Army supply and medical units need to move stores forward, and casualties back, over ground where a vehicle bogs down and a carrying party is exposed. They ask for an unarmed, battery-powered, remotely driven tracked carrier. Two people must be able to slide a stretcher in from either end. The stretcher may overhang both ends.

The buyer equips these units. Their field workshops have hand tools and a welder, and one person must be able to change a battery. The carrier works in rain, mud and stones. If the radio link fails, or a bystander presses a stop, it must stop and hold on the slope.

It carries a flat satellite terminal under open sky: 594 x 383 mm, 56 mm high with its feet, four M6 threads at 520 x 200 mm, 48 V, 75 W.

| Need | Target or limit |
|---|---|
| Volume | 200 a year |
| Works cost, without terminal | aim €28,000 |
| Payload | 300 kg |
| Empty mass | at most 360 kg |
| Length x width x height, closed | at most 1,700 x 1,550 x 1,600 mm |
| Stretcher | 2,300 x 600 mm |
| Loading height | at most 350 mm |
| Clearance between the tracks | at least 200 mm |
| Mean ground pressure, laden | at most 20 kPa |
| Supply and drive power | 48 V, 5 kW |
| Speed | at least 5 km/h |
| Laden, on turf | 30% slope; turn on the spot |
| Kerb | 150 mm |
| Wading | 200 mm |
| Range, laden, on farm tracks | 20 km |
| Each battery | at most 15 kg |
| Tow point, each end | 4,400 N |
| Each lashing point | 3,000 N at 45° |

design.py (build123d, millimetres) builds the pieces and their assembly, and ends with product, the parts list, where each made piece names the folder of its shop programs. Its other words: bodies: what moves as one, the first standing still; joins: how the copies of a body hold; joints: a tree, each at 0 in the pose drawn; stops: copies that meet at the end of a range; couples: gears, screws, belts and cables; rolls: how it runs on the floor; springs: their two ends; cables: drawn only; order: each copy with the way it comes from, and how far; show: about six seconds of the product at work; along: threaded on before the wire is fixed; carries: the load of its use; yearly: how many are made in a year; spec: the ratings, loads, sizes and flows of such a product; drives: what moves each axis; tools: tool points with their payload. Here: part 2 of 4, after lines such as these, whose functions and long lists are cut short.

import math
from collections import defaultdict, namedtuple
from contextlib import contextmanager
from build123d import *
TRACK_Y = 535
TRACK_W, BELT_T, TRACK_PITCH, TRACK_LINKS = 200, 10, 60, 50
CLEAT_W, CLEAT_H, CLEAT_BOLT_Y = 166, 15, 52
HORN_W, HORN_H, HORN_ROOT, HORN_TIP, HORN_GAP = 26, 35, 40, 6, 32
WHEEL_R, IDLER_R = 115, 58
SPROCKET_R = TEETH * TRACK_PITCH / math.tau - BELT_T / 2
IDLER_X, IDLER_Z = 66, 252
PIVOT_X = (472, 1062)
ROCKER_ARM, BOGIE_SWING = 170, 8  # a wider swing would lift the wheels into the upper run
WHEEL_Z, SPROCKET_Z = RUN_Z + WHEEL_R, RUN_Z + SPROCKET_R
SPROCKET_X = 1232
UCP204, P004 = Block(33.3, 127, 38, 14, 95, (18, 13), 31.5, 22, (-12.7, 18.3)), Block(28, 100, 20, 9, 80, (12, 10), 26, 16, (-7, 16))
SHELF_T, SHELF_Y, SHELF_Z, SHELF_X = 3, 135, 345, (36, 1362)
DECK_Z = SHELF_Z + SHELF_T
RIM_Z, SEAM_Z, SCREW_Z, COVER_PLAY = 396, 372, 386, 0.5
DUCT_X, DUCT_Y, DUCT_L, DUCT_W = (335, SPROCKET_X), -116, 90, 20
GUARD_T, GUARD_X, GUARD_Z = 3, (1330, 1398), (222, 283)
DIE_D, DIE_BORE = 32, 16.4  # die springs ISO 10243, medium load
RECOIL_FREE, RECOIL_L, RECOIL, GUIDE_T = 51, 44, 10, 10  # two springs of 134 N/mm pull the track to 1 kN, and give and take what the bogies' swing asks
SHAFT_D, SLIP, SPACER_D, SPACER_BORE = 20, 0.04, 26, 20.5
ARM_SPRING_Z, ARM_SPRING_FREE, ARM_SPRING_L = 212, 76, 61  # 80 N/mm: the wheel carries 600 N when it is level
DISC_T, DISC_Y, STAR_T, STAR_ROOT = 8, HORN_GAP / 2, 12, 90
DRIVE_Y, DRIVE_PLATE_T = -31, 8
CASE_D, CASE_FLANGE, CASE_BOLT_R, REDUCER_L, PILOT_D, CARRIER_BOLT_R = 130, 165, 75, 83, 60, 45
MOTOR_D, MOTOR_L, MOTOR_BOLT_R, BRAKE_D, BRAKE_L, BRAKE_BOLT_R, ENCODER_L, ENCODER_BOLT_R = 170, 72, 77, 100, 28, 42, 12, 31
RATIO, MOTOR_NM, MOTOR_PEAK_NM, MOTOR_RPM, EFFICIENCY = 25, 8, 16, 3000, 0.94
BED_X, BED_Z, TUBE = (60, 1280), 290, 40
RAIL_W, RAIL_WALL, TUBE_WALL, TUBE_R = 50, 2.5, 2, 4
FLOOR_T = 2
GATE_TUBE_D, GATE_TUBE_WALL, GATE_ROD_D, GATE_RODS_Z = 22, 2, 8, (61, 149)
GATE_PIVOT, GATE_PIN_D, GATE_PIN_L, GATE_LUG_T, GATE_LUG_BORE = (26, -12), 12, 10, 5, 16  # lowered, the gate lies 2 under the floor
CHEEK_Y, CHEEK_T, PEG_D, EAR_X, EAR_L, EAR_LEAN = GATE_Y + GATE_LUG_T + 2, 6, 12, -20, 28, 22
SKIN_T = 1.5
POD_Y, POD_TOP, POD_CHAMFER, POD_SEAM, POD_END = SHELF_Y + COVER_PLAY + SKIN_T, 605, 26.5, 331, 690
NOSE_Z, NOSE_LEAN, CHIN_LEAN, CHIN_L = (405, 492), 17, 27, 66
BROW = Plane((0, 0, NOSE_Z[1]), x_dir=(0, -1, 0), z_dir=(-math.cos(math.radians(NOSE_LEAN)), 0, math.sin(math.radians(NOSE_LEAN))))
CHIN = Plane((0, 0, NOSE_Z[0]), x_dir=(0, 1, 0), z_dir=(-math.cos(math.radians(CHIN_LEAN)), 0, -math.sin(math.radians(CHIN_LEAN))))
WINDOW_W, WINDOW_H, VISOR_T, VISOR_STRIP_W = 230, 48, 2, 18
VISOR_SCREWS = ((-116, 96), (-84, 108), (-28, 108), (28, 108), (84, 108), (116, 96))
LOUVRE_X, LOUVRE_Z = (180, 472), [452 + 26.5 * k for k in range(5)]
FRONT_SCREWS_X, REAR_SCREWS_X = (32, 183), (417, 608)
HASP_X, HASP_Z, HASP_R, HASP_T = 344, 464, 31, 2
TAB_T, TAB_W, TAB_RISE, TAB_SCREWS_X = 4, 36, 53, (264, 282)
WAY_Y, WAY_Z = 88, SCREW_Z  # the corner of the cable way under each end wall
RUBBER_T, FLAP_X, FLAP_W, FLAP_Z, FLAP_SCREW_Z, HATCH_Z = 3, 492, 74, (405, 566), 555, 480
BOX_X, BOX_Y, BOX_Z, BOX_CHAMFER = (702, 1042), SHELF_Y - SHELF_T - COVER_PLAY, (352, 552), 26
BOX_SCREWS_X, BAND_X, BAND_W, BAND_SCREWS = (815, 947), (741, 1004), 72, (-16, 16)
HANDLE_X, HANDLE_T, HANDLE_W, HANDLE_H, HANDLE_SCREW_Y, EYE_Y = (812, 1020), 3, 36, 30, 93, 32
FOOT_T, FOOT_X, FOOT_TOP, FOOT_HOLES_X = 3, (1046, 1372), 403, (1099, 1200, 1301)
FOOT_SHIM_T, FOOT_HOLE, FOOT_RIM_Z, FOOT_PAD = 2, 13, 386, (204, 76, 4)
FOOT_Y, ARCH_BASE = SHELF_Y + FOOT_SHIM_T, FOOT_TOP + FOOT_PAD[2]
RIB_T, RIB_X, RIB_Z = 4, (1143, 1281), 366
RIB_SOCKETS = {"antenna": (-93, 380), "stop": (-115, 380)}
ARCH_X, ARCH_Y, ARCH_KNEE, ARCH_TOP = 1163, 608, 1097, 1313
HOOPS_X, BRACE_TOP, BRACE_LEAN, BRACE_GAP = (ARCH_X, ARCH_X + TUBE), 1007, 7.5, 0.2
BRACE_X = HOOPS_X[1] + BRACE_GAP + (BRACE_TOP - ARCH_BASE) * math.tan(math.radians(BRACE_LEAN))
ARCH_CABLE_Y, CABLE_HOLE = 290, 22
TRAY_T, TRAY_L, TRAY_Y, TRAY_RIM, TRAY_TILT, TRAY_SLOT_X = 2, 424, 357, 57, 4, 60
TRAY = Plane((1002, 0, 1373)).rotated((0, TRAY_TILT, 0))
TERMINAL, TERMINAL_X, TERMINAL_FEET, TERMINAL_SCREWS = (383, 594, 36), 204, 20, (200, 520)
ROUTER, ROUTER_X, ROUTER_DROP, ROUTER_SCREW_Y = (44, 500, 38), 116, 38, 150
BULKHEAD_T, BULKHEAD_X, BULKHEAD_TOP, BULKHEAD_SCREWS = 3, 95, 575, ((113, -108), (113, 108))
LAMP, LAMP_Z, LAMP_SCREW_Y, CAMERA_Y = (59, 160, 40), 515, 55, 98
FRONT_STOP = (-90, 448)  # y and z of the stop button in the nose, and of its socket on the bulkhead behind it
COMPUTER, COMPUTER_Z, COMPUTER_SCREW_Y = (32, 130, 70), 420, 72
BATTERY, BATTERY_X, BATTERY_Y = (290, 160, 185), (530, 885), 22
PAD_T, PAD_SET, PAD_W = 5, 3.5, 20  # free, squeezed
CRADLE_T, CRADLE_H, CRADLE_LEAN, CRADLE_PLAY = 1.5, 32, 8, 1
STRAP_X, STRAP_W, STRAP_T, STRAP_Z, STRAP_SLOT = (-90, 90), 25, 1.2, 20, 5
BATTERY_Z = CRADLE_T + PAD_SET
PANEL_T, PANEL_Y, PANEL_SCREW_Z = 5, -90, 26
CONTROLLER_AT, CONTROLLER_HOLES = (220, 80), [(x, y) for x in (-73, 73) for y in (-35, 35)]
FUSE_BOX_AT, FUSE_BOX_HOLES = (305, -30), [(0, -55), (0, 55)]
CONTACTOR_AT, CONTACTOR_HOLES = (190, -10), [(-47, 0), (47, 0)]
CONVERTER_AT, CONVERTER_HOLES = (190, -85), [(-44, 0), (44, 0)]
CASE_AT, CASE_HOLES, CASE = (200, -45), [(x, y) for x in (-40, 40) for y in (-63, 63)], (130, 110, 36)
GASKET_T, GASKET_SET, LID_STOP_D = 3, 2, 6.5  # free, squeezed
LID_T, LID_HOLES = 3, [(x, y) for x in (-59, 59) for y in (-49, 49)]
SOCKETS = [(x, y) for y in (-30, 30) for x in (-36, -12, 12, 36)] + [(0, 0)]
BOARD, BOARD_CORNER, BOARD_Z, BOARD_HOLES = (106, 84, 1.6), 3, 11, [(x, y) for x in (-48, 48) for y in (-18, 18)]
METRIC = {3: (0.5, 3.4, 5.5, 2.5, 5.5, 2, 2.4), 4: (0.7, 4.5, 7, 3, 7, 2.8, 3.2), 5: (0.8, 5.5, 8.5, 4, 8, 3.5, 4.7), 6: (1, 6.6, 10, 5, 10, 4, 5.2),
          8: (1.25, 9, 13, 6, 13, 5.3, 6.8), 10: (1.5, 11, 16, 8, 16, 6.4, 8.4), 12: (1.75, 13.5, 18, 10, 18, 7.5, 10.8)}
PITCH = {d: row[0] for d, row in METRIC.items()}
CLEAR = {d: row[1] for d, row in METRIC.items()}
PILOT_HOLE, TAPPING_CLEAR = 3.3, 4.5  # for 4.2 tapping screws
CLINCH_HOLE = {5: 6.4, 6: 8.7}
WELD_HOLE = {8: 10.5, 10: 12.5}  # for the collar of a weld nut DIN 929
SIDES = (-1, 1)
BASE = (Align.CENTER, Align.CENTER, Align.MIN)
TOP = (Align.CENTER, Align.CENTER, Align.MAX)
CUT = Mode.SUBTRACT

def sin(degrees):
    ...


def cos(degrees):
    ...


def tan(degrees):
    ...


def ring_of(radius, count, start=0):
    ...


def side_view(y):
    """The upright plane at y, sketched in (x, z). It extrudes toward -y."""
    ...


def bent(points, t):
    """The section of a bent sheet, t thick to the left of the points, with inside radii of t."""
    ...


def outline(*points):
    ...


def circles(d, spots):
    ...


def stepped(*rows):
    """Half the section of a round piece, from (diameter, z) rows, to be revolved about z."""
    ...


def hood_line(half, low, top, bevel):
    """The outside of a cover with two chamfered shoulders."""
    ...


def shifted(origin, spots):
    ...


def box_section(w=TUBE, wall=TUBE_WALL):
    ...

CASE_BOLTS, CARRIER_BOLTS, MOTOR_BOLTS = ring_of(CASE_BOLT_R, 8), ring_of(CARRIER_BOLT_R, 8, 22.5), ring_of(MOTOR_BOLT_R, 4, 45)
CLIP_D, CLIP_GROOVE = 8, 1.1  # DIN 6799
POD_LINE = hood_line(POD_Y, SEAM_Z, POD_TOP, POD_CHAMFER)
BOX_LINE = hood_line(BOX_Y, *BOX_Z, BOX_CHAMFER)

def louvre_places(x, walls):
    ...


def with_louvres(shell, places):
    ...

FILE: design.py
def rear_shell(side):
    """Over the front battery: the hasp on its outer wall, a hatch in its inner wall."""
    with BuildPart() as part:
        extrude(Plane.YZ.offset(POD_SEAM + 1) * bent(POD_LINE, SKIN_T), POD_END - POD_SEAM - 1)
        extrude(Plane.XZ * circles(CLEAR[6], [(x, SCREW_Z) for x in REAR_SCREWS_X]), POD_Y, both=True, mode=CUT)
        with BuildSketch(side_view(POD_Y)):
            with Locations((HASP_X, SCREW_Z)):
                Circle(CLEAR[6] / 2)
            with Locations((HASP_X, HASP_Z)):
                Circle(CLINCH_HOLE[6] / 2)
        extrude(amount=SKIN_T, mode=CUT)
        with BuildSketch(side_view(SKIN_T - POD_Y)):
            with Locations((FLAP_X, HATCH_Z)):
                Rectangle(56, 84)
            with Locations(*[(FLAP_X + dx, FLAP_SCREW_Z) for dx in BAND_SCREWS]):
                Circle(PILOT_HOLE / 2)
        extrude(amount=SKIN_T, mode=CUT)
        if side < 0:
            mirror(about=Plane.XZ, mode=Mode.REPLACE)
    return part.part


def make_pod_rear_left():
    return with_louvres(rear_shell(-1), louvre_places(LOUVRE_X[1], [-1]))


def make_pod_rear_right():
    return with_louvres(rear_shell(1), louvre_places(LOUVRE_X[1], [1]))


def brow_edge(inset):
    """The chamfered top of the nose's sloping face, inset from the pod's outside, as (across, up the slope)."""
    corners = hood_line(POD_Y - inset, 0, POD_TOP - 1.2 * inset, POD_CHAMFER)[1:-1]
    return [(y, (z - NOSE_Z[1]) / cos(NOSE_LEAN)) for y, z in corners]


def make_pod_nose():
    """Brow with the lamp's window, upright face with a stop button, and a chin notched for the track."""
    edge = brow_edge(SKIN_T)
    half, top = POD_Y - SKIN_T, edge[1][1]
    line = [(top * sin(NOSE_LEAN), NOSE_Z[1] + top * cos(NOSE_LEAN)), (0, NOSE_Z[1]), (0, NOSE_Z[0]), (CHIN_L * sin(CHIN_LEAN), NOSE_Z[0] - CHIN_L * cos(CHIN_LEAN))]
    with BuildPart() as part:
        extrude(Plane.XZ * bent(line, SKIN_T), half, both=True)
        with BuildSketch(BROW):
            Polygon(edge[0], (half, top), edge[1], align=None)
            Polygon(edge[2], (-half, top), edge[3], align=None)
            Rectangle(WINDOW_W, WINDOW_H, align=(Align.CENTER, Align.MIN))
            with Locations(*VISOR_SCREWS):
                Circle(PILOT_HOLE / 2)
        extrude(amount=2 * SKIN_T, both=True, mode=CUT)
        with Locations((0, 0, NOSE_Z[1])):
            Box(10, WINDOW_W, 6, mode=CUT)
        extrude(CHIN * outline((-82, 19), (82, 19), (110, CHIN_L), (-110, CHIN_L)), 2 * SKIN_T, both=True, mode=CUT)
        extrude(Plane.YZ * circles(22.5, [FRONT_STOP]), SKIN_T, mode=CUT)
    return part.part


def make_visor():
    with BuildPart() as part:
        with BuildSketch():
            Polygon((POD_Y, WINDOW_H - 3), *brow_edge(0), (-POD_Y, WINDOW_H - 3), align=None)
            with Locations(*VISOR_SCREWS):
                Circle(TAPPING_CLEAR / 2, mode=CUT)
        extrude(amount=VISOR_T)
    return part.part


def make_visor_strip():
    """Clamps a visor's upper edge."""
    edge = brow_edge(0)
    (side, shoulder), (crown, top) = edge[:2]
    inner = [(side - VISOR_STRIP_W * sin(45), shoulder - VISOR_STRIP_W * sin(45)), (crown - VISOR_STRIP_W * tan(22.5), top - VISOR_STRIP_W)]
    with BuildPart() as part:
        with BuildSketch():
            Polygon(*edge, *((-y, up) for y, up in inner), *inner[::-1], align=None)
            with Locations(*VISOR_SCREWS):
                Circle(TAPPING_CLEAR / 2, mode=CUT)
        extrude(amount=SKIN_T)
    return part.part


def end_wall(half, top, bevel):
    """Closes a cover from the inside; the cables pass under its corners."""
    with BuildPart() as part:
        with BuildSketch() as shape:
            Polygon(*hood_line(half - SKIN_T, WAY_Z, top - SKIN_T, bevel - SKIN_T * (1 - tan(22.5))), (-WAY_Y, WAY_Z), (-WAY_Y, BOX_Z[0]), (WAY_Y, BOX_Z[0]), (WAY_Y, WAY_Z), align=None)
            fillet(shape.vertices().sort_by(Axis.Y)[-4:], 2 * SKIN_T)
        extrude(amount=SKIN_T)
    return part.part


def make_pod_end():
    return end_wall(POD_Y, POD_TOP, POD_CHAMFER)


def make_box_end():
    return end_wall(BOX_Y, BOX_Z[1], BOX_CHAMFER)


def make_hasp():
    """Laps the seam between the two shells of a pod."""
    drop = HASP_Z - SCREW_Z
    with BuildPart() as part:
        with BuildSketch():
            Circle(HASP_R)
            Polygon((-16, -20), (-8, -46), (-8, -drop), (8, -drop), (8, -46), (16, -20), align=None)
            with Locations((0, -drop)):
                Circle(11)
            with Locations((0, 0), (0, -drop)):
                Circle(CLEAR[6] / 2, mode=CUT)
        extrude(amount=HASP_T)
    return part.part


TAB_LINE = [(TAB_SCREWS_X[0] - 10, 0), (TAB_SCREWS_X[1] + 17, 0), (TAB_SCREWS_X[1] + 17 + TAB_RISE, TAB_RISE)]


def make_pod_tab():
    """A pliable pull tab for a pod's front shell, moulded in polyurethane; a knock only bends it aside."""
    with BuildPart() as part:
        extrude(Plane.XZ * bent(TAB_LINE, TAB_T), TAB_W / 2, both=True)
        with BuildSketch():
            with Locations(TAB_LINE[0]):
                Rectangle(3 * TAB_RISE, TAB_W, align=(Align.MIN, Align.CENTER))
        extrude(amount=TAB_RISE + TAB_T, taper=1, mode=Mode.INTERSECT)
        extrude(circles(TAPPING_CLEAR, [(x, 0) for x in TAB_SCREWS_X]), TAB_T, mode=CUT)
    return part.part


def make_hatch_flap():
    with BuildPart() as part:
        with BuildSketch():
            with Locations((0, sum(FLAP_Z) / 2)):
                RectangleRounded(FLAP_W, FLAP_Z[1] - FLAP_Z[0], 4)
            with Locations(*[(dx, FLAP_SCREW_Z) for dx in BAND_SCREWS]):
                Circle(TAPPING_CLEAR / 2, mode=CUT)
        extrude(amount=RUBBER_T)
    return part.part


def make_box_hood():
    with BuildPart() as part:
        extrude(Plane.YZ.offset(BOX_X[0]) * bent(BOX_LINE, SKIN_T), BOX_X[1] - BOX_X[0])
        with BuildSketch(Plane.XZ):
            with Locations(*[(x, SCREW_Z) for x in BOX_SCREWS_X]):
                Circle(CLINCH_HOLE[6] / 2)
            with Locations(*[(x + dx, SCREW_Z + 3) for x in BAND_X for dx in BAND_SCREWS]):
                Circle(PILOT_HOLE / 2)
        extrude(amount=BOX_Y, both=True, mode=CUT)
        extrude(Plane.XY.offset(BOX_Z[1]) * circles(PILOT_HOLE, [(x, k * HANDLE_SCREW_Y) for x in HANDLE_X for k in SIDES]), -SKIN_T, mode=CUT)
    return part.part


def make_box_band():
    """A rubber fender over each end of a box."""
    line = hood_line(BOX_Y + RUBBER_T, SEAM_Z + 1, BOX_Z[1] + RUBBER_T, BOX_CHAMFER + RUBBER_T * (1 - tan(22.5)))
    with BuildPart() as part:
        extrude(Plane.YZ * bent(line, RUBBER_T), BAND_W / 2, both=True)
        extrude(Plane.XZ * circles(TAPPING_CLEAR, [(dx, SCREW_Z + 3) for dx in BAND_SCREWS]), SHELF_Y, both=True, mode=CUT)
        extrude(Plane.XY.offset(BOX_Z[1]) * circles(TAPPING_CLEAR, [(HANDLE_X[1] - BAND_X[1], k * HANDLE_SCREW_Y) for k in SIDES]), RUBBER_T, mode=CUT)
    return part.part


def make_box_handle():
    toe, heel, crown = HANDLE_SCREW_Y + 10, HANDLE_SCREW_Y - 13, HANDLE_H - HANDLE_T
    with BuildPart() as part:
        extrude(Plane.YZ * bent([(-toe, 0), (-heel, 0), (crown - heel, crown), (heel - crown, crown), (heel, 0), (toe, 0)], HANDLE_T), HANDLE_W / 2, both=True)
        extrude(circles(TAPPING_CLEAR, [(0, k * HANDLE_SCREW_Y) for k in SIDES]), HANDLE_T, mode=CUT)
        extrude(Plane.XY.offset(crown) * circles(CLINCH_HOLE[5], [(0, EYE_Y)]), HANDLE_T, mode=CUT)
    return part.part


def make_bulkhead():
    """Closes a pod behind the nose and carries lamp, camera, link computer and the front stop button's socket"""
    with BuildPart() as part:
        extrude(Plane.XZ * bent([(BULKHEAD_X, BULKHEAD_TOP), (BULKHEAD_X, DECK_Z), (BULKHEAD_X + 30, DECK_Z)], BULKHEAD_T), SHELF_Y - 9, both=True)
        extrude(Plane.XY.offset(DECK_Z) * circles(CLEAR[6], BULKHEAD_SCREWS), BULKHEAD_T, mode=CUT)
        with BuildSketch(Plane.YZ.offset(BULKHEAD_X)):
            with Locations((0, LAMP_Z), (CAMERA_Y, LAMP_Z)):
                Circle(5)
            with Locations(*[(k * LAMP_SCREW_Y, LAMP_Z) for k in SIDES]):
                Circle(CLEAR[6] / 2)
            with Locations(*[(CAMERA_Y, LAMP_Z + k * 12) for k in SIDES]):
                Circle(CLEAR[3] / 2)
            with Locations(FRONT_STOP):
                Circle(12.2 / 2)
            with Locations(*[(k * COMPUTER_SCREW_Y, COMPUTER_Z) for k in SIDES]):
                Circle(CLEAR[4] / 2)
        extrude(amount=BULKHEAD_T, mode=CUT)
    return part.part


CRADLE_HALF = [size / 2 + CRADLE_PLAY for size in BATTERY[:2]]


def make_battery_cradle():
    """A battery drops in between its leaning walls. The straps pass through the slots in its sides, and the plug through the notch in an end"""
    (x, y), t, out = CRADLE_HALF, CRADLE_T, CRADLE_H * tan(CRADLE_LEAN)
    section = lambda half: bent([(-half - t - out, CRADLE_H), (-half - t, 0), (half + t, 0), (half + t + out, CRADLE_H)], t)
    with BuildPart() as part:
        extrude(Plane.YZ * section(y), x - 3 * t, both=True)
        extrude(Plane.XZ * section(x), y - 3 * t, both=True)
        with BuildSketch():
            RectangleRounded(BATTERY[0] - 10 - 2 * PAD_W, BATTERY[1] - 10 - 2 * PAD_W, 8)
        extrude(amount=t, mode=CUT)
        for k in SIDES:
            for half, way, size, spots in ((y, (0, k), (STRAP_W + 2, STRAP_SLOT), [(along, STRAP_Z) for along in STRAP_X]), (x, (k, 0), (80, 2 * CRADLE_H - 16), [(0, CRADLE_H)])):
                outward = Vector(*way)
                wall = Plane(outward * (half + t), x_dir=Vector(0, 0, 1).cross(outward), z_dir=outward * cos(CRADLE_LEAN) - Vector(0, 0, sin(CRADLE_LEAN)))
                with BuildSketch(wall):
                    with Locations(*spots):
                        RectangleRounded(*size, 2)
                extrude(amount=-t, mode=CUT)
    return part.part


def make_battery_pad():
    """A frame of foam that presses a battery up against its straps"""
    with BuildPart() as part:
        with BuildSketch():
            RectangleRounded(BATTERY[0] - 10, BATTERY[1] - 10, 8)
            RectangleRounded(BATTERY[0] - 10 - 2 * PAD_W, BATTERY[1] - 10 - 2 * PAD_W, 8, mode=CUT)
        extrude(amount=PAD_T)
    return part.part


def make_case_lid():
    with BuildPart() as part:
        with BuildSketch():
            RectangleRounded(*CASE[:2], 6)
            with Locations(*LID_HOLES):
                Circle(CLEAR[4] / 2, mode=CUT)
            with Locations(*SOCKETS):
                Circle(12.2 / 2, mode=CUT)
        extrude(amount=LID_T)
    return part.part


def case_room():
    with BuildSketch() as room:
        Rectangle(CASE[0] - 8, CASE[1] - 8)
        with Locations(*LID_HOLES):
            Rectangle(13, 13, mode=CUT)
    return room.sketch


def make_case_gasket():
    """The lid squeezes it down to the case's four stops."""
    with BuildPart() as part:
        with BuildSketch():
            RectangleRounded(*CASE[:2], 6)
            add(case_room(), mode=CUT)
            with Locations(*LID_HOLES):
                Circle(LID_STOP_D / 2 + 0.25, mode=CUT)
        extrude(amount=GASKET_T)
    return part.part


def make_control_board():
    with BuildPart() as part:
        with BuildSketch():
            RectangleRounded(*BOARD[:2], BOARD_CORNER)
            with Locations(*BOARD_HOLES):
                Circle(3.2 / 2, mode=CUT)
        extrude(amount=BOARD[2])
    return part.part


# ---------------------------------------------------------------- arch and tray


def foot_holes(d, y):
    """The cable's way into a leg, and the drain of a brace"""
    return circles(d, [(ARCH_X, y)]) + circles(8, [(BRACE_X + 11, y)])


def arch_foot(side):
    """A saddle over the rear of a shelf, with room for a shim on each side and wide holes for its bolts. Its back carries a stop button."""
    half, (front, rear) = FOOT_Y + FOOT_T, FOOT_X
    with BuildPart() as part:
        extrude(Plane.YZ.offset(front) * bent([(half, SHELF_Z), (half, FOOT_TOP), (-half, FOOT_TOP), (-half, SHELF_Z)], FOOT_T), rear - 3 * FOOT_T - front)
        extrude(Plane.XZ * bent([(rear, GUARD_Z[1] + 2), (rear, FOOT_TOP), (rear - 20, FOOT_TOP)], FOOT_T), half - 2 * FOOT_T, both=True)
        for y, row in ((half, FOOT_HOLES_X), (-FOOT_Y, FOOT_HOLES_X[:2])):
            extrude(side_view(y) * circles(FOOT_HOLE, [(x, SEAM_Z) for x in row]), FOOT_T, mode=CUT)
        extrude(Plane.YZ.offset(rear) * circles(22.5, [(0, SEAM_Z)]), -FOOT_T, mode=CUT)
        extrude(Plane.XY.offset(FOOT_TOP) * foot_holes(CABLE_HOLE, ARCH_Y - TRACK_Y), -FOOT_T, mode=CUT)
        if side < 0:
            mirror(about=Plane.XZ, mode=Mode.REPLACE)
    return part.part


def make_arch_foot_left():
    return arch_foot(-1)


def make_arch_foot_right():
    return arch_foot(1)


def make_foot_pad():
    """Spreads the load of a leg and its brace over the foot's ribs."""
    with BuildPart() as part:
        with BuildSketch():
            with Locations(((ARCH_X + BRACE_X) / 2, 0)):
                RectangleRounded(*FOOT_PAD[:2], 20)
            add(foot_holes(CABLE_HOLE + 6, 0), mode=CUT)
        extrude(amount=FOOT_PAD[2])
    return part.part


def make_foot_rib():
    """Spans an arch foot from flange to flange and rests on the shelf's rims. The front one carries the sockets of the arch's leads"""
    top, snipe = FOOT_TOP - FOOT_T, FOOT_T + 1
    edge = [(FOOT_Y - 13, RIB_Z), (FOOT_Y - 8, FOOT_RIM_Z), (FOOT_Y, FOOT_RIM_Z), (FOOT_Y, top - snipe), (FOOT_Y - snipe, top)]
    with BuildPart() as part:
        with BuildSketch():
            Polygon(*edge, *((-y, z) for y, z in edge[::-1]), align=None)
            with Locations(*RIB_SOCKETS.values()):
                Circle(12.2 / 2, mode=CUT)
        extrude(amount=RIB_T)
    return part.part


def make_foot_shim():
    """Pushed up between an arch foot and the rim; thinner or doubled where the weldments stray"""
    with BuildPart() as part:
        with BuildSketch():
            with Locations((FOOT_HOLES_X[1], SEAM_Z - 4)):
                RectangleRounded(FOOT_HOLES_X[2] - FOOT_HOLES_X[0] + 40, 32, 3)
            with Locations(*[(x, SEAM_Z) for x in FOOT_HOLES_X]):
                Circle(FOOT_HOLE / 2, mode=CUT)
        extrude(amount=FOOT_SHIM_T)
    return part.part


# Two hoops lie side by side above the knees; below them the rear one leans back as a brace.
# Each tube: its length on the centre line, and the mitres at its start and end.
MITRE, ARCH_RISE = 22.5, ARCH_TOP - ARCH_KNEE
LEG = (ARCH_KNEE - ARCH_BASE, 0, MITRE)
SHOULDER = (ARCH_RISE * math.sqrt(2), -MITRE, MITRE)
TOP_BAR = (2 * (ARCH_Y - ARCH_RISE), -MITRE, MITRE)
KNEE = (ARCH_KNEE - BRACE_TOP, 0, MITRE)
BRACE = ((BRACE_TOP - ARCH_BASE) / cos(BRACE_LEAN), -BRACE_LEAN, -BRACE_LEAN)


def mitred(length, start, end):
    with BuildPart() as part:
        extrude(Plane.XY.offset(-TUBE) * box_section(), length + 2 * TUBE)
        split(bisect_by=Plane((0, 0, 0), z_dir=(-sin(start), 0, cos(start))), keep=Keep.TOP)
        split(bisect_by=Plane((0, 0, length), z_dir=(-sin(end), 0, cos(end))), keep=Keep.BOTTOM)
    return part.part


def make_arch_leg():
    return mitred(*LEG)


def make_arch_shoulder():
    return mitred(*SHOULDER)


BAR_HOLE = (0, -TUBE / 2, TOP_BAR[0] / 2 + ARCH_CABLE_Y)


def make_arch_top():
    with BuildPart() as part:
        add(mitred(*TOP_BAR))
        extrude(side_view(BAR_HOLE[1]) * circles(CABLE_HOLE, [(0, BAR_HOLE[2])]), -TUBE_WALL, mode=CUT)
    return part.part


def make_arch_knee():
    return mitred(*KNEE)


def make_arch_brace():
    return mitred(*BRACE)


TERMINAL_HOLES = [(TERMINAL_X + i * TERMINAL_SCREWS[0] / 2, k * TERMINAL_SCREWS[1] / 2) for i in SIDES for k in SIDES]


def make_tray():
    """Two pierced rims, and two gussets that straddle the arch's top tubes."""
    t, flat = TRAY_T, TRAY_Y - 2 * TRAY_T
    bar = TRAY.to_local_coords(Vector(sum(HOOPS_X) / 2, 0, ARCH_TOP))
    with BuildPart() as part:
        extrude(Plane.YZ * bent([(TRAY_Y, -60), (TRAY_Y, t), (-TRAY_Y, t), (-TRAY_Y, -60)], t), TRAY_L)
        with BuildSketch(Plane.XZ):
            Polygon((4 * t, t), (4 * t, -14), (135, -56), (320, -40), (TRAY_L - 4 * t, -16), (TRAY_L - 4 * t, t), align=None)
            with Locations((bar.X, bar.Z)):
                Rectangle(2 * TUBE, TUBE, rotation=TRAY_TILT, mode=CUT)
                with Locations((-TUBE / 2, 32), (TUBE / 2, 33)):
                    Circle(3.5, mode=CUT)
        extrude(amount=TRAY_Y, both=True, mode=Mode.INTERSECT)
        extrude(Plane.XZ * bent([(0, TRAY_RIM), (0, 0), (TRAY_L, 0), (TRAY_L, TRAY_RIM)], t), flat, both=True)
        with BuildSketch(Plane.YZ):
            with Locations((0, 30)):
                with GridLocations(71, 0, 10, 1):
                    RectangleRounded(36, 34, 2)
            with Locations(*[(k * flat, TRAY_RIM) for k in SIDES]):
                Rectangle(9, 9, rotation=45)
        extrude(amount=TRAY_L, mode=CUT)
        with BuildSketch():
            with Locations((TRAY_SLOT_X, 0)):
                SlotOverall(460, 40, rotation=90)
            with Locations((280, 0)):
                RectangleRounded(170, 440, 30)
            with Locations(*TERMINAL_HOLES, *[(ROUTER_X, k * ROUTER_SCREW_Y) for k in SIDES]):
                Circle(CLEAR[6] / 2)
        extrude(amount=t, mode=CUT)
    return part.part


# ---------------------------------------------------------------- standard parts


def hexagon(across_flats):
    with BuildSketch() as shape:
        RegularPolygon(across_flats / 2, 6, major_radius=False)
    return shape.sketch


def shank(d, length):
    lead = min(0.6, 0.12 * d)
    return [(0, -length), (d - 2 * lead, -length), (d, lead - length), (d, 0)]


def cap_screw(d, length):
    _, _, head, key, *_ = METRIC[d]
    with BuildPart() as part:
        revolve(stepped(*shank(d, length), (head, 0), (head, 0.9 * d), (0.9 * head, d), (0, d)))
        extrude(Plane.XY.offset(d) * hexagon(key), -0.55 * d, mode=CUT)
    return part.part


def button_screw(d, length):
    head, high = 1.75 * d, 0.55 * d
    with BuildPart() as part:
        revolve(stepped(*shank(d, length), (head, 0), (head, 0.15 * high), (0.9 * head, 0.4 * high), (0.45 * head, high), (0, high)))
        extrude(Plane.XY.offset(high) * hexagon(0.6 * d), -0.6 * high, mode=CUT)
    return part.part


def sunk_screw(d, length):
    head = 2.24 * d
    with BuildPart() as part:
        revolve(stepped(*shank(d, length)[:-1], (d, (d - head) / 2), (head, 0), (0, 0)))
        extrude(hexagon(0.625 * d), -0.45 * d, mode=CUT)
    return part.part


def shoulder_screw():
    """ISO 7379; z = 0 is the end of its shoulder."""
    with BuildPart() as part:
        revolve(stepped(*shank(10, 16), (GATE_PIN_D, 0), (GATE_PIN_D, GATE_PIN_L), (18, GATE_PIN_L), (18, GATE_PIN_L + 9), (0, GATE_PIN_L + 9)))
        extrude(Plane.XY.offset(GATE_PIN_L + 9) * hexagon(6), -5, mode=CUT)
    return part.part


def threaded_rod(d, length):
    with BuildPart() as part:
        Cylinder(d / 2, length, align=TOP)
    return part.part


def hex_bolt(d, length):
    with BuildPart() as part:
        revolve(stepped(*shank(d, length), (0, 0)))
        extrude(hexagon(METRIC[d][4]), METRIC[d][5])
    return part.part


def hex_nut(d, collar=0.0, across_flats=None, high=None):
    across_flats, high = across_flats or METRIC[d][4], high or METRIC[d][6]
    with BuildPart() as part:
        extrude(hexagon(across_flats), high)
        if collar:
            Cylinder(0.46 * across_flats, high + collar, align=BASE)
        Hole(d / 2)
    return part.part


def weld_nut(d, across_flats, high):
    """Its collar centres it in the sheet's hole."""
    with BuildPart() as part:
        extrude(hexagon(across_flats), high)
        Cylinder(WELD_HOLE[d] / 2 - 0.05, 1, align=TOP)
        Hole(d / 2)
    return part.part


def tapping_screw(length):
    with BuildPart() as part:
        revolve(stepped((0, -length), (0.8, -length), (4.2, 3.4 - length), (4.2, 0), (8, 0), (8, 2), (5.2, 3.4), (0, 3.4)))
        with Locations((0, 0, 3.4)):
            Box(4, 1, 3, mode=CUT)
            Box(1, 4, 3, mode=CUT)
    return part.part


def set_screw():
    with BuildPart() as part:
        revolve(stepped(*shank(6, 5), (0, 0)))
        extrude(hexagon(3), -2, mode=CUT)
    return part.part


def annulus(bore, outside, high):
    with BuildPart() as part:
        Cylinder(outside / 2, high, align=BASE)
        Hole(bore / 2)
    return part.part


def clinch_nut(d, outside, high):
    with BuildPart() as part:
        revolve(stepped((d, -0.9), (CLINCH_HOLE[d], -0.9), (CLINCH_HOLE[d], 0), (outside, 0), (outside, high), (d, high)))
    return part.part


def dowel():
    with BuildPart() as part:
        Cylinder(PEG_D / 2, 20, align=BASE)
        chamfer(part.edges().filter_by(GeomType.CIRCLE), 1.2)
    return part.part


def e_clip():
    with BuildPart() as part:
        add(annulus(CLIP_D, 16, 1))
        Box(10, 6.5, 3, align=(Align.MIN, Align.CENTER, Align.CENTER), mode=CUT)
    return part.part


LASHING_RING, LASHING_WIRE = (44, 38), 6
LASHING_Z = FLOOR_T + LASHING_WIRE / 2


def lashing_ring():
    with BuildPart() as part:
        with BuildSketch(Plane.XY.offset(LASHING_Z), mode=Mode.PRIVATE) as loop:
            RectangleRounded(*LASHING_RING, 9, align=(Align.CENTER, Align.MAX))
        sweep(Plane.YZ * circles(LASHING_WIRE, [(0, LASHING_Z)]), loop.sketch.face().outer_wire())
    return part.part


def lashing_saddle():
    with BuildPart() as part:
        with BuildSketch(Plane.YZ) as section:
            Polygon((-10, 0), (10, 0), (6, 12), (-6, 12), align=None)
            fillet(section.vertices().group_by(Axis.Y)[-1], 4)
            with Locations((0, LASHING_Z)):
                Circle(LASHING_WIRE / 2 + 0.2, mode=CUT)
        extrude(amount=12, both=True)
    return part.part


def battery_strap():
    """Two lengths of webbing meet over the battery. Each ends in an eye round the cradle's wall, through its slot. Their cam buckle lies toward +y."""
    t, half, top = STRAP_T, BATTERY[1] / 2 + STRAP_T, BATTERY_Z + BATTERY[2] + STRAP_T
    low, wall = (STRAP_Z + STRAP_SLOT / 2) * cos(CRADLE_LEAN), CRADLE_HALF[1] + CRADLE_T + CRADLE_H * tan(CRADLE_LEAN)
    with BuildPart() as part:
        extrude(Plane.YZ * bent([(half, low), (half, top), (-half, top), (-half, low)], t), STRAP_W / 2, both=True)
        with BuildSketch(Plane.YZ):
            with Locations(*[(k * (half + wall) / 2, (low + CRADLE_H + t / 2) / 2) for k in SIDES]):
                RectangleRounded(wall - half + 2 * t, CRADLE_H + 2.5 * t - low, t)
                Rectangle(wall - half, CRADLE_H + t / 2 - low, mode=CUT)
        extrude(amount=STRAP_W / 2, both=True)
        with Locations((0, half, top - 70)):
            Box(STRAP_W + 8, 10, 44, align=(Align.CENTER, Align.MIN, Align.CENTER))
    return part.part


def eye_bolt():
    with BuildPart() as part:
        revolve(stepped(*shank(5, 7), (12, 0), (10, 4), (0, 4)))
        with Locations((0, 0, 11)):
            Torus(7, 2, rotation=(90, 0, 0))
    return part.part


SOCKET_TAIL, SOCKET_H, PLUG_H = 10, 12, 32


def panel_socket():
    with BuildPart() as part:
        revolve(stepped((0, -SOCKET_TAIL), (12, -SOCKET_TAIL), (12, SOCKET_H), (8.4, SOCKET_H), (8.4, 4), (0, 4)))
        extrude(hexagon(15), 3)
    return part.part


def cable_plug():
    """z = 0 is the panel under its socket."""
    with BuildPart() as part:
        revolve(stepped((0, 5), (8, 5), (8, SOCKET_H), (12, SOCKET_H), (12, 4), (15, 4), (15, 16), (12, 18), (9, PLUG_H), (0, PLUG_H)))
    return part.part


def grommet():
    with BuildPart() as part:
        for z, high, more in ((-1.5, 1.5, 6), (0, SHELF_T, 0), (SHELF_T, 1.5, 6)):
            with BuildSketch(Plane.XY.offset(z)):
                SlotOverall(DUCT_L + more, DUCT_W + more)
                SlotOverall(DUCT_L - 4, DUCT_W - 4, mode=CUT)
            extrude(amount=high)
    return part.part


def round_grommet(wall):
    lip, bore = CABLE_HOLE + 4, CABLE_HOLE - 4
    with BuildPart() as part:
        revolve(stepped((bore, 1.5), (lip, 1.5), (lip, 0), (CABLE_HOLE, 0), (CABLE_HOLE, -wall), (lip, -wall), (lip, -wall - 1.5), (bore, -wall - 1.5)))
    return part.part


def edge_grommet():
    """Clips round the corner of a cable way"""
    low, end, lip, wall = BOX_Z[0] + 1, WAY_Y + 34, 5, 1.5
    with BuildPart() as part:
        for beyond, half, mode in ((wall, SKIN_T / 2 + wall, Mode.ADD), (0, SKIN_T / 2, CUT)):
            y, z = WAY_Y + beyond, WAY_Z - beyond
            extrude(outline((WAY_Y - lip, low), (y, low), (y, z), (end, z), (end, WAY_Z + lip), (WAY_Y - lip, WAY_Z + lip)), half, both=True, mode=mode)
    return part.part


def tube_plug():
    """Its three ribs are squeezed in the tube."""
    seat = GATE_TUBE_D - 2 * GATE_TUBE_WALL
    ribs = [row for z in (-3, -6, -9) for row in ((seat, z), (seat + 0.5, z), (seat, z - 1.5))]
    with BuildPart() as part:
        revolve(stepped((0, 2), (GATE_TUBE_D - 2, 2), (GATE_TUBE_D, 1), (GATE_TUBE_D, 0), (seat, 0), *ribs, (seat, -11), (seat - 2, -12), (seat - 4, -12), (seat - 4, 0), (0, 0)))
    return part.part


def nipple_seat(block):
    return Plane(((block.radius - 0.5) * sin(40), 0, (block.radius - 0.5) * cos(40)), z_dir=(sin(40), 0, cos(40)))


def set_screw_seat(block):
    return Plane((0, block.ring[1] - 3.8, SHAFT_D / 2 - SLIP / 2 + 5))


def pillow_block(block):
    """Housing and outer ring. The shaft lies along y, the foot is toward -z."""
    r, top = block.radius, block.foot - block.high
    with BuildPart() as part:
        with BuildSketch(Plane.XY.offset(-block.high)):
            RectangleRounded(block.long, block.wide, block.wide // 4)
            with GridLocations(block.bolts, 0, 2, 1):
                SlotOverall(*block.slot, mode=CUT)
        extrude(amount=block.foot)
        with BuildSketch(Plane.XZ):
            Circle(r)
            Polygon((-r, 0), (-r - 3, top), (r + 3, top), (r, 0), align=None)
            Circle(29.2 / 2, mode=CUT)
        extrude(amount=block.thick / 2, both=True)
        extrude(nipple_seat(block) * circles(10, [(0, 0)]), 2, mode=CUT)
        extrude(nipple_seat(block) * circles(6, [(0, 0)]), -7, mode=CUT)
    return part.part


def pillow_ring(block):
    with BuildPart() as part:
        add(side_view(block.ring[1]) * annulus(SHAFT_D, 28.6, block.ring[1] - block.ring[0]))
        extrude(set_screw_seat(block) * circles(6, [(0, 0)]), -7, mode=CUT)
    return part.part


def grease_nipple():
    with BuildPart() as part:
        revolve(stepped(*shank(6, 5), (9, 0), (9, 9), (6, 12), (0, 12)))
    return part.part


# ---------------------------------------------------------------- track

# The wheels that the track lies on, in its running order: centre, and radius of the track's inner face.
LOOP = [((SPROCKET_X, SPROCKET_Z), SPROCKET_R), ((IDLER_X, IDLER_Z), IDLER_R), ((PIVOT_X[0] - ROCKER_ARM, WHEEL_Z), WHEEL_R)]


def loop_normals():
    """The outward direction, in degrees, of the straight run that leaves each wheel."""
    pairs = zip(LOOP, LOOP[1:] + LOOP[:1])
    return [math.degrees(math.atan2(b[1] - a[1], b[0] - a[0]) - math.acos((ra - rb) / math.dist(a, b))) % 360 for (a, ra), (b, rb) in pairs]


def loop_point(wheel, angle, out):
    (x, z), r = LOOP[wheel % len(LOOP)]
    return x + (r + out) * cos(angle), z + (r + out) * sin(angle)


def loop_face(out):
    normals = loop_normals()
    with BuildSketch() as shape:
        with BuildLine():
            for k, leave in enumerate(normals):
                wrap = (leave - normals[k - 1]) % 360
                ThreePointArc(*(loop_point(k, leave - wrap * f, out) for f in (1, 0.5, 0)))
                Line(loop_point(k, leave, out), loop_point(k + 1, leave, out))
        make_face()
    return shape.sketch


def loop_stations(phase):
    """One place a pitch on the middle of the belt, with y pointing out of the loop."""
    normals, mid, legs = loop_normals(), BELT_T / 2, []
    for k, leave in enumerate(normals):
        a, b = Vector(loop_point(k, leave, mid)), Vector(loop_point(k + 1, leave, mid))
        wrap = (normals[(k + 1) % len(LOOP)] - leave) % 360
        legs.append(((b - a).length, lambda f, a=a, b=b, n=leave: (a + (b - a) * f, n)))
        legs.append((math.radians(wrap) * (LOOP[(k + 1) % len(LOOP)][1] + mid), lambda f, k=k, n=leave, w=wrap: (Vector(loop_point(k + 1, n + w * f, mid)), n + w * f)))
    stations = []
    for link in range(TRACK_LINKS):
        run = (link + phase) * sum(length for length, _ in legs) / TRACK_LINKS
        for length, place in legs:
            if run <= length:
                point, normal = place(run / length)
                stations.append(Location(point, normal - 90))
                break
            run -= length
    return stations


def rubber_track():
    """Cross cleats outside, each with two sunk bolts; inside, one row of horns, whose studs show between the cleats."""
    mid = BELT_T / 2
    with BuildPart() as part:
        extrude(side_view(TRACK_W / 2) * (loop_face(BELT_T) - loop_face(0)), TRACK_W)
        cleat = outline((-12, 0), (12, 0), (6, mid + CLEAT_H), (-6, mid + CLEAT_H))
        horn = outline((-HORN_ROOT / 2, 0), (-HORN_TIP / 2, -mid - HORN_H), (HORN_TIP / 2, -mid - HORN_H), (HORN_ROOT / 2, 0))
        stud = outline((-8, 0), (8, 0), (5, mid + 11), (-5, mid + 11))
        for shape, phase, width in ((cleat, 0.5, CLEAT_W), (horn, 0, HORN_W), (stud, 0, 16)):
            extrude([(side_view(width / 2) * (place * shape)).face() for place in loop_stations(phase)], width, clean=False)
        bolt = Plane((0, mid + CLEAT_H, 0), z_dir=(0, -1, 0)) * circles(9, [(0, 0)])
        extrude([(side_view(k * CLEAT_BOLT_Y) * (place * bolt)).face() for place in loop_stations(0.5) for k in SIDES], 4, mode=CUT, clean=False)
    return part.part

# ---------------------------------------------------------------- drive units
# Each lies along z, with z = 0 at its mounting face and its output toward +z.

MOTOR_SHAFT, TAIL_SHAFT, PILOT_L = 19, 15, DRIVE_PLATE_T + 6


def keyed(d, width, rise):
    """The section of a shaft with its key, or of the bore that takes it."""
    with BuildSketch() as shape:
        Circle(d / 2)
        Rectangle(d / 2 + rise, width, align=(Align.MIN, Align.CENTER))
    return shape.sketch


CASE_FLANGE_Z = (-DISC_Y - DRIVE_Y, -STAR_T / 2 - DRIVE_Y)


def reducer_case():
    """The ring gear, which turns on the carrier."""
    low, high = CASE_FLANGE_Z
    with BuildPart() as part:
        revolve(stepped((110.2, 5), (CASE_D - 2, 5), (CASE_D, 6), (CASE_D, low), (CASE_FLANGE, low), (CASE_FLANGE, high), (CASE_D, high), (CASE_D, REDUCER_L - 4), (CASE_D - 8, REDUCER_L),
                        (0, REDUCER_L), (0, 70), (50.2, 70), (50.2, 50), (110.2, 50)))
        extrude(circles(CLEAR[8], CASE_BOLTS), high, mode=CUT)
    return part.part


def reducer_carrier():
    with BuildPart() as part:
        revolve(stepped((40.2, -PILOT_L), (PILOT_D - 2, -PILOT_L), (PILOT_D, 1 - PILOT_L), (PILOT_D, 0), (110, 0), (110, 49.9), (40.2, 49.9)))
        extrude(circles(8, CARRIER_BOLTS), 16, mode=CUT)
    return part.part


def reducer_sun():
    with BuildPart() as part:
        revolve(stepped((0, -PILOT_L + 4), (40, -PILOT_L + 4), (40, 50), (50, 50), (50, 69.9), (0, 69.9)))
        extrude(Plane.XY.offset(-PILOT_L) * keyed(MOTOR_SHAFT, 6, 2.8), 41, mode=CUT)
    return part.part


BRAKE_BOLTS, ENCODER_BOLTS = ring_of(BRAKE_BOLT_R, 4, 45), ring_of(ENCODER_BOLT_R, 2, 90)
TERMINAL_BOX, TERMINAL_BOX_R = (26, 60, 26), 82  # on the motor's back, toward +x


def motor_stator():
    recess = PILOT_L - DRIVE_PLATE_T + 0.5
    with BuildPart() as part:
        revolve(stepped((20.1, -recess), (PILOT_D + 0.05, -recess), (PILOT_D + 0.05, 0), (MOTOR_D, 0), (MOTOR_D, 2 - MOTOR_L), (MOTOR_D - 4, -MOTOR_L), (20.1, -MOTOR_L),
                        (20.1, 15.9 - MOTOR_L), (111, 15.9 - MOTOR_L), (111, -15.9), (20.1, -15.9)))
        with Locations((TERMINAL_BOX_R, 0, -MOTOR_L)):
            Box(*TERMINAL_BOX, align=(Align.MAX, Align.CENTER, Align.MAX))
        extrude(circles(CLEAR[6], MOTOR_BOLTS), -MOTOR_L, mode=CUT)
        extrude(Plane.XY.offset(-MOTOR_L) * circles(5, BRAKE_BOLTS), 11, mode=CUT)
    return part.part


def motor_rotor():
    tail, shoulder = -MOTOR_L - BRAKE_L, DRIVE_PLATE_T - PILOT_L + 3
    with BuildPart() as part:
        revolve(stepped((0, shoulder), (20, shoulder), (20, -16), (110, -16), (110, 16 - MOTOR_L), (20, 16 - MOTOR_L), (20, -MOTOR_L), (TAIL_SHAFT, -MOTOR_L), (TAIL_SHAFT, tail + 8), (8, tail + 8),
                        (8, tail - 9), (0, tail - 9)))
        extrude(Plane.XY.offset(shoulder) * keyed(MOTOR_SHAFT, 6, 2.5), 35)
        extrude(Plane.XY.offset(-MOTOR_L - 0.5) * keyed(TAIL_SHAFT, 5, 2), -16)
    return part.part


def brake_body():
    """Its lever points toward +x; pulled, it latches the brake open for towing."""
    with BuildPart() as part:
        revolve(stepped((25, 0), (BRAKE_D, 0), (BRAKE_D, 2 - BRAKE_L), (BRAKE_D - 4, -BRAKE_L), (25, -BRAKE_L), (25, -12.1), (73, -12.1), (73, -3.9), (25, -3.9)))
        with Locations((BRAKE_D / 2 - 2, 0, 10 - BRAKE_L)):
            Box(34, 14, 6, align=(Align.MIN, Align.CENTER, Align.CENTER))
        extrude(Plane.XY.offset(10 - BRAKE_L) * circles(16, [(BRAKE_D / 2 + 30, 0)]), -20)
        extrude(circles(CLEAR[5], BRAKE_BOLTS), -BRAKE_L, mode=CUT)
        extrude(Plane.XY.offset(-BRAKE_L) * circles(4, ENCODER_BOLTS), 10, mode=CUT)
    return part.part


def brake_disc():
    with BuildPart() as part:
        revolve(stepped((0, -1), (24.8, -1), (24.8, -4), (72, -4), (72, -12), (24.8, -12), (24.8, -16), (0, -16)))
        extrude(keyed(TAIL_SHAFT, 5, 2.3), -17, mode=CUT)
    return part.part


def encoder_body():
    with BuildPart() as part:
        with BuildSketch():
            SlotOverall(2 * ENCODER_BOLT_R + 12, 20, rotation=90)
            with Locations(*ENCODER_BOLTS):
                Circle(CLEAR[4] / 2, mode=CUT)
        extrude(amount=-3)
        Cylinder(24, ENCODER_L, align=TOP)
        revolve(stepped((0, 0), (14.1, 0), (14.1, -4.9), (37, -4.9), (37, -7.1), (14.1, -7.1), (14.1, -10), (0, -10)), mode=CUT)
    return part.part


def encoder_disc():
    bore = 8.04
    with BuildPart() as part:
        revolve(stepped((bore, -1), (14, -1), (14, -5), (36, -5), (36, -7), (14, -7), (14, -9), (bore, -9)))
    return part.part


# ---------------------------------------------------------------- electrical units


def unit(size, holes, posts=(), fins=0):
    """A sealed case on a 4 mm flange with M5 holes, with its terminals on top"""
    with BuildPart() as part:
        with BuildSketch():
            RectangleRounded(max(size[0], *(2 * x + 13 for x, _ in holes)), max(size[1], *(2 * y + 13 for _, y in holes)), 4)
            with Locations(*holes):
                Circle(CLEAR[5] / 2, mode=CUT)
        extrude(amount=4)
        with BuildSketch():
            RectangleRounded(*size[:2], 3)
        extrude(amount=size[2])
        extrude(Plane.XY.offset(size[2]) * circles(15, posts), POST_H)
        if fins:
            with Locations((0, size[1] / 4 + 2, size[2])):
                with GridLocations(0, 8, 1, fins):
                    Box(size[0] - 6, 2.5, 22, align=BASE)
    return part.part


POST_H = 8
CONTROLLER, CONTROLLER_POSTS = (130, 90, 44), [(x, -22) for x in (48, 24, 0, -24, -48)]  # supply, phases, motor signals, CAN, enable and brake supply
FUSE_BOX, FUSE_BOX_POSTS = (60, 96, 40), [(-10, y) for y in (36, 12, -12, -36)]
CONTACTOR = (80, 72, 62)
CONTACTOR_POSTS = [(26, -24), (26, 0), (0, 24), (-26, -4), (-26, -24), (-26, 24), (0, -6), (0, -28)]  # y outward: in, two out, rear stop button, coil, two from the auxiliary contact, and front stop button
CONVERTER, CONVERTER_POSTS = (74, 60, 30), [(-22, 0), (22, 16), (22, -16)]
PLUG, PLUG_Z = (30, 60, 24), 22  # a battery's socket, with its plug


def battery():
    """Its handle bridges a well in its top."""
    with BuildPart() as part:
        Box(*BATTERY, align=BASE)
        fillet(part.edges().filter_by(Axis.Z), 8)
        fillet(part.edges().group_by(Axis.Z)[-1], 3)
        with BuildSketch(Plane.XY.offset(BATTERY[2])):
            RectangleRounded(120, 96, 12)
        extrude(amount=-38, mode=CUT)
        with Locations((0, 0, BATTERY[2] - 1)):
            Box(124, 22, 10, align=TOP)
        with Locations((-BATTERY[0] / 2, 0, PLUG_Z)):
            Box(*PLUG, align=(Align.MAX, Align.CENTER, Align.CENTER))
    return part.part


LID_Z = CASE[2] + GASKET_SET


def control_case():
    with BuildPart() as part:
        with BuildSketch():
            RectangleRounded(100, CASE[1] + 29, 4)
            with Locations(*CASE_HOLES):
                Circle(CLEAR[5] / 2, mode=CUT)
        extrude(amount=4)
        with BuildSketch():
            RectangleRounded(*CASE[:2], 6)
        extrude(amount=CASE[2])
        extrude(Plane.XY.offset(3) * case_room(), CASE[2], mode=CUT)
        extrude(circles(7, BOARD_HOLES), BOARD_Z)
        extrude(Plane.XY.offset(BOARD_Z) * circles(3, BOARD_HOLES), -8, mode=CUT)
        extrude(Plane.XY.offset(CASE[2]) * circles(LID_STOP_D, LID_HOLES), GASKET_SET)
        extrude(Plane.XY.offset(LID_Z) * circles(4, LID_HOLES), -12, mode=CUT)
    return part.part


LEDS = [(k * 24 - 60, 0) for k in range(6)]


def lamp():
    """Faces -x; x = 0 is its back."""
    with BuildPart() as part:
        with BuildSketch(Plane.YZ):
            RectangleRounded(*LAMP[1:], 10)
        extrude(amount=-LAMP[0])
        with BuildSketch(Plane.YZ.offset(-LAMP[0])):
            RectangleRounded(LAMP[1] - 12, LAMP[2] - 14, 6)
        extrude(amount=8, mode=CUT)
        extrude(Plane.YZ * circles(6, [(k * LAMP_SCREW_Y, 0) for k in SIDES]), -12, mode=CUT)
    return part.part


def lamp_optic():
    """Six reflector cups, each with its LED lens, on one strip."""
    with BuildPart() as part:
        with BuildSketch(Plane.YZ.offset(8 - LAMP[0])):
            Rectangle(LAMP[1] - 24, 4)
        extrude(amount=-1)
        for y, _ in LEDS:
            add(revolve(stepped((0, 0), (20, 0), (20, 8), (18, 8), (10, 3), (7, 3), (4, 6), (0, 6)), mode=Mode.PRIVATE).moved(Plane((8 - LAMP[0], y, 0), z_dir=(-1, 0, 0)).location))
    return part.part


def camera():
    """Faces -x; x = 0 is its back"""
    with BuildPart() as part:
        Box(34, 28, 34, align=(Align.MAX, Align.CENTER, Align.CENTER))
        extrude(Plane.YZ.offset(-34) * circles(20, [(0, 0)]), -16)
        extrude(Plane.YZ.offset(-50) * circles(14, [(0, 0)]), 2, mode=CUT)
        extrude(Plane.YZ * circles(3, [(0, k * 12) for k in SIDES]), -9, mode=CUT)
    return part.part


COMPUTER_PORTS = (-52, -26, 0, 26, 52)


def link_computer():
    """x = 0 lies on the bulkhead; its sockets are on top"""
    with BuildPart() as part:
        Box(*COMPUTER, align=(Align.MIN, Align.CENTER, Align.CENTER))
        Box(8, 2 * COMPUTER_SCREW_Y + 14, 30, align=(Align.MIN, Align.CENTER, Align.CENTER))
        extrude(Plane.XY.offset(COMPUTER[2] / 2) * circles(14, [(COMPUTER[0] / 2 + 4, y) for y in COMPUTER_PORTS]), POST_H)
        extrude(Plane.YZ * circles(4, [(k * COMPUTER_SCREW_Y, 0) for k in SIDES]), 8, mode=CUT)
    return part.part


def panel_unit(knob):
    """The isolator or the charging socket. z = 0 lies on the back of the panel"""
    with BuildPart() as part:
        Box(56, 66, 28, align=TOP)
        Cylinder(15.5, 12 if knob else 24, align=BASE)
        with Locations((0, 0, 12 if knob else 24)):
            Box(*((10, 30, 16) if knob else (22, 22, 3)), align=BASE)
        extrude(circles(4, [(0, k * PANEL_SCREW_Z) for k in SIDES]), -10, mode=CUT)
    return part.part


def stop_button():
    """The head and its threaded neck, which carries the contact"""
    with BuildPart() as part:
        revolve(stepped((0, -42), (19, -42), (19, -14), (22, -14), (22, 0), (30, 0), (30, 8), (20, 8), (20, 14), (40, 14), (40, 20), (30, 25), (0, 26)))
    return part.part


def satellite_terminal():
    with BuildPart() as part:
        with BuildSketch(Plane.XY.offset(TERMINAL_FEET)):
            RectangleRounded(*TERMINAL[:2], 20)
        extrude(amount=TERMINAL[2])
        fillet(part.edges().group_by(Axis.Z)[-1], 8)
        feet = shifted((-TERMINAL_X, 0), TERMINAL_HOLES)
        extrude(circles(24, feet), TERMINAL_FEET)
        extrude(circles(6, feet), 14, mode=CUT)
    return part.part


ROUTER_FRONT = Plane((-ROUTER[0] / 2, 0, -ROUTER_DROP - ROUTER[2] / 2), z_dir=(-1, 0, 0))  # its earthing screw


def router():
    """Hangs under the tray on two posts; z = 0 is their top."""
    posts = [(0, k * ROUTER_SCREW_Y) for k in SIDES]
    with BuildPart() as part:
        with Locations((0, 0, -ROUTER_DROP)):
            Box(*ROUTER, align=TOP)
        fillet(part.edges().filter_by(Axis.Y), 10)
        extrude(circles(20, posts), -ROUTER_DROP)
        extrude(circles(6, posts), -14, mode=CUT)
        extrude(ROUTER_FRONT * circles(6, [(0, 0)]), -13, mode=CUT)
    return part.part


# ---------------------------------------------------------------- pieces

STEEL, STRONG, SHEET, ALUMINIUM, TURNED = "mild steel S235", "structural steel S355", "steel DC01", "aluminium 6061-T6", "steel C45"
BROWN, BLACK, ZINC, DARK_RUBBER = "#5a4835 paint", "#1d1e20 paint", "zinc steel", "#2b2f36 rubber"


def female(d, start, end, pitch=None):
    return {"male": False, "d": d, "pitch": pitch or PITCH[d], "from": list(start), "to": list(end)}


def male(d, length, pitch=None):
    return {"male": True, "d": d, "pitch": pitch or PITCH[d], "from": [0, 0, 0], "to": [0, 0, -length]}


def along_z(d, spots, start, end, pitch=None):
    return [female(d, (x, y, start), (x, y, end), pitch) for x, y in spots]


def along_x(d, spots, start, end):
    return [female(d, (start, y, z), (end, y, z)) for y, z in spots]


MADE = {
    "Bed rail": (STEEL, BROWN), "Cross tube": (STEEL, BROWN), "Bed floor": (STRONG, BROWN), "Tow eye": (STRONG, BROWN), "Upright": (STRONG, BROWN),
    "Beam left": (STRONG, BROWN), "Beam right": (STRONG, BROWN), "Beam tie": (STEEL, BROWN), "Stop plate": (STRONG, BROWN), "Tension lug": (STEEL, BROWN),
    "Cable duct": (STEEL, BROWN), "Shelf left": (STEEL, BROWN), "Shelf right": (STEEL, BROWN),
    "Rear guard left": (STEEL, BROWN), "Rear guard right": (STEEL, BROWN), "Switch panel": (STEEL, BROWN), "Mud flap": ("rubber EPDM", "#453d36 rubber"),
    "Slider left": (STEEL, BROWN), "Slider right": (STEEL, BROWN), "Idler shaft": (TURNED, ZINC), "Idler roller": (ALUMINIUM, "#1d1e20 aluminium"),
    "Slider bush": ("phosphor bronze", "bronze"), "Spring guide": (STEEL, ZINC),
    "Rocker": (STEEL, BLACK), "Wheel arm": (STRONG, BLACK), "Spring seat": (STEEL, BLACK), "Pivot shaft": (TURNED, ZINC), "Pivot spacer": (STEEL, ZINC),
    "Wheel spacer": (STEEL, ZINC), "Wheel axle": (TURNED, ZINC), "Wheel hub": (ALUMINIUM, "#1d1e20 aluminium"), "Wheel half": ("PA6-GF30", "#202224 plastic"),
    "Sprocket disc": (STRONG, BLACK), "Tapped disc": (STRONG, BLACK), "Sprocket star": (STRONG, BLACK), "Sprocket spacer": (STEEL, BLACK),
    "Sprocket guard": (STRONG, BROWN), "Guard lug": (STRONG, BROWN), "Drive plate": (STRONG, BROWN), "Drive cowl": (STRONG, BROWN), "Drive skid": (STRONG, BROWN),
    "Gate cheek left": (STEEL, BROWN), "Gate cheek right": (STEEL, BROWN), "Gate post": (STEEL, BROWN), "Gate tube": (STEEL, BROWN), "Gate rod": (STEEL, BROWN), "Gate lug": (STEEL, BROWN),
    "Gate bush": ("acetal (POM)", "black plastic"), "Gate bolt": ("stainless steel 303", "stainless steel"), "Bolt sleeve": ("acetal (POM)", "black plastic"),
    "Bolt spring": ("stainless steel 304", "stainless steel"),
    "Pod front": (SHEET, BROWN), "Pod nose": (SHEET, BROWN), "Pod rear left": (SHEET, BROWN), "Pod rear right": (SHEET, BROWN), "Pod end": (SHEET, BROWN),
    "Visor": ("PC", "#263144 plastic"), "Visor strip": (SHEET, BROWN), "Hasp": (STEEL, BROWN), "Pod tab": ("TPE", "#dd9e70 plastic"), "Hatch flap": ("rubber EPDM", DARK_RUBBER),
    "Box hood": (SHEET, BROWN), "Box end": (SHEET, BROWN), "Box band": ("rubber EPDM", DARK_RUBBER), "Box handle": (STEEL, BROWN),
    "Bulkhead": (STEEL, BLACK), "Battery cradle": (SHEET, BROWN), "Battery pad": ("foam", "black rubber"),
    "Case lid": ("aluminium 5052-H32", "aluminium"), "Case gasket": ("foam", "black rubber"), "Control board": ("FR4", "green plastic"),
    "Arch foot left": (STRONG, BROWN), "Arch foot right": (STRONG, BROWN), "Foot pad": (STRONG, BROWN), "Foot rib": (STRONG, BROWN), "Foot shim": (STEEL, ZINC),
    "Arch leg": (STEEL, BROWN), "Arch shoulder": (STEEL, BROWN), "Arch top": (STEEL, BROWN),
    "Arch knee": (STEEL, BROWN), "Arch brace": (STEEL, BROWN), "Tray": (STEEL, BROWN), "Cable trough": (STEEL, BLACK),
}

PILLOW = "pillow block bearing UCP204, sealed"
IDLER_PILLOW = "pillow block bearing P004, 20 mm, cast stainless steel, sealed"
WHEEL_BEARING = "sealed ball bearing 6204-2RS"
REDUCER = f"planetary hub reducer {RATIO}:1 with turning case, tapered roller bearings and face seal, 400 N m, 12 kN radial, IP67"
MOTOR = "flat brushless motor 48 V 2.5 kW 3000 rpm with Hall sensors and thermistor, IP67"
BRAKE = "spring-applied brake 48 V 25 W 10 N m with latching hand release, IP67"
LASHING = "weld-on folding lashing ring, 5 kN"
ENCODER = "magnetic encoder 5 V, 1024 lines, IP67"
LAMP_BAR = "LED lamp bar 12 V 18 W, IP67"
DARK = {"finish": "blackened steel"}


def sold(name, finish, grams, material="steel", threads=None):
    return {"bought": name, "finish": finish, "material": material, "grams": grams, **({"threads": threads} if threads else {})}


def standard(name, **more):
    return {"bought": name, "finish": ZINC, **more}


def block_rows(name, title, block, grams, material):
    """The two parts of a pillow block."""
    nipple, screw = nipple_seat(block), set_screw_seat(block)
    return {f"{name} block": (sold(title, "#2a2f2c paint", grams, material, [female(6, nipple.origin, nipple.from_local_coords((0, 0, -7)))]), pillow_block, block),
            f"{name} ring": (sold(title, "steel", 80, threads=[female(6, screw.origin, screw.from_local_coords((0, 0, -5)))]), pillow_ring, block)}


# Screws that have neither a wedge-lock washer nor a nylon-insert nut get medium thread locker, which is not listed as a join
# Each bought piece: its entry in the product, the function that draws it, and that function's sizes.
BOUGHT = {
    "Track": (sold(f"rubber track {TRACK_W} x {TRACK_PITCH} x {TRACK_LINKS}, corded belt with a hinge-pin splice", "#353331 rubber", 14500, "rubber"), rubber_track),
    **block_rows("Pillow", PILLOW, UCP204, 560, "cast iron"),
    **block_rows("Idler", IDLER_PILLOW, P004, 210, "stainless steel"),
    "Set screw": (standard("ISO4026 M6x5", **DARK), set_screw),
    "Grease nipple": (sold("grease nipple DIN 71412 M6 with cap", "#2fae86 plastic", 4, threads=[male(6, 5)]), grease_nipple),
    "Wheel bearing inner": (sold(WHEEL_BEARING, "steel", 35), annulus, 20, 28.6, 14),
    "Wheel bearing outer": (sold(WHEEL_BEARING, "steel", 75), annulus, 29.2, 47, 14),
    "Recoil spring": (sold(f"die spring ISO 10243 medium {DIE_D} x {RECOIL_FREE}, 134 N/mm, free length {RECOIL_FREE}", BLACK, 95, "spring steel"), annulus, DIE_BORE, DIE_D, RECOIL_L),
    "Arm spring": (sold(f"die spring ISO 10243 medium {DIE_D} x {ARM_SPRING_FREE}, 80 N/mm, free length {ARM_SPRING_FREE}", BLACK, 140, "spring steel"), annulus, DIE_BORE, DIE_D, ARM_SPRING_L),
    "Reducer case": (sold(REDUCER, BLACK, 3300), reducer_case),
    "Reducer carrier": (sold(REDUCER, "steel", 2900, threads=along_z(8, CARRIER_BOLTS, 0, 16)), reducer_carrier),
    "Reducer sun": (sold(REDUCER, "steel", 500), reducer_sun),
    "Motor stator": (sold(MOTOR, BLACK, 5200, "aluminium", along_z(5, BRAKE_BOLTS, -MOTOR_L, 11 - MOTOR_L)), motor_stator),
    "Motor rotor": (sold(MOTOR, "steel", 2300), motor_rotor),
    "Brake body": (sold(BRAKE, "#3a3c3e paint", 1300, threads=along_z(4, ENCODER_BOLTS, -BRAKE_L, 10 - BRAKE_L)), brake_body),
    "Brake disc": (sold(BRAKE, "steel", 160), brake_disc),
    "Encoder body": (sold(ENCODER, "black plastic", 90, "aluminium"), encoder_body),
    "Encoder disc": (sold(ENCODER, "steel", 20), encoder_disc),
    "Battery": (sold("lithium battery pack 48 V 38 Ah with protection board, thermistor, fuse and carrying handle, IP67", "#24405e paint", 13000, "aluminium"), battery),
    "Battery strap": (sold("two-piece polyester webbing strap 25 mm with cam buckle and end loops, 2.5 kN", "black fabric", 70, "fabric"), battery_strap),
    "Lashing ring": (sold(LASHING, BROWN, 32), lashing_ring),
    "Lashing saddle": (sold(LASHING, BROWN, 28), lashing_saddle),
    "Motor controller": (sold("motor controller 48 V 120 A peak with CAN, safe-torque-off input and separately fed brake output, IP67", "aluminium", 1300, "aluminium"), unit, CONTROLLER, CONTROLLER_HOLES, CONTROLLER_POSTS, 5),
    "Fuse box": (sold("bus bar and fuse box 58 V 250 A, IP67", "black plastic", 450, "PBT-GF30"), unit, FUSE_BOX, FUSE_BOX_HOLES, FUSE_BOX_POSTS),
    "Contactor": (sold("two-pole contactor 48 V 250 A with precharge, two pairs of interlock terminals and auxiliary contact, 12 V coil, sealed", "grey plastic", 480, "PBT-GF30"), unit, CONTACTOR, CONTACTOR_HOLES, [(x, -y) for x, y in CONTACTOR_POSTS]),
    "Converter": (sold("DC-DC converter 48 V to 12 V 20 A, IP67", "aluminium", 320, "aluminium"), unit, CONVERTER, CONVERTER_HOLES, CONVERTER_POSTS),
    "Control case": (sold("die-cast enclosure 130 x 110 x 36 with flanges", "aluminium", 330, "aluminium", along_z(3, BOARD_HOLES, BOARD_Z, BOARD_Z - 8) + along_z(4, LID_HOLES, LID_Z, LID_Z - 12)), control_case),
    "Lamp": (sold(LAMP_BAR, "#151618 paint", 380, "aluminium", along_x(6, [(k * LAMP_SCREW_Y, 0) for k in SIDES], 0, -12)), lamp),
    "Lamp optic": (sold(LAMP_BAR, "chrome", 20, "PC"), lamp_optic),
    "Camera": (sold("driving camera 12 V 2 W, IP67", "black plastic", 70, "aluminium", along_x(3, [(0, k * 12) for k in SIDES], 0, -9)), camera),
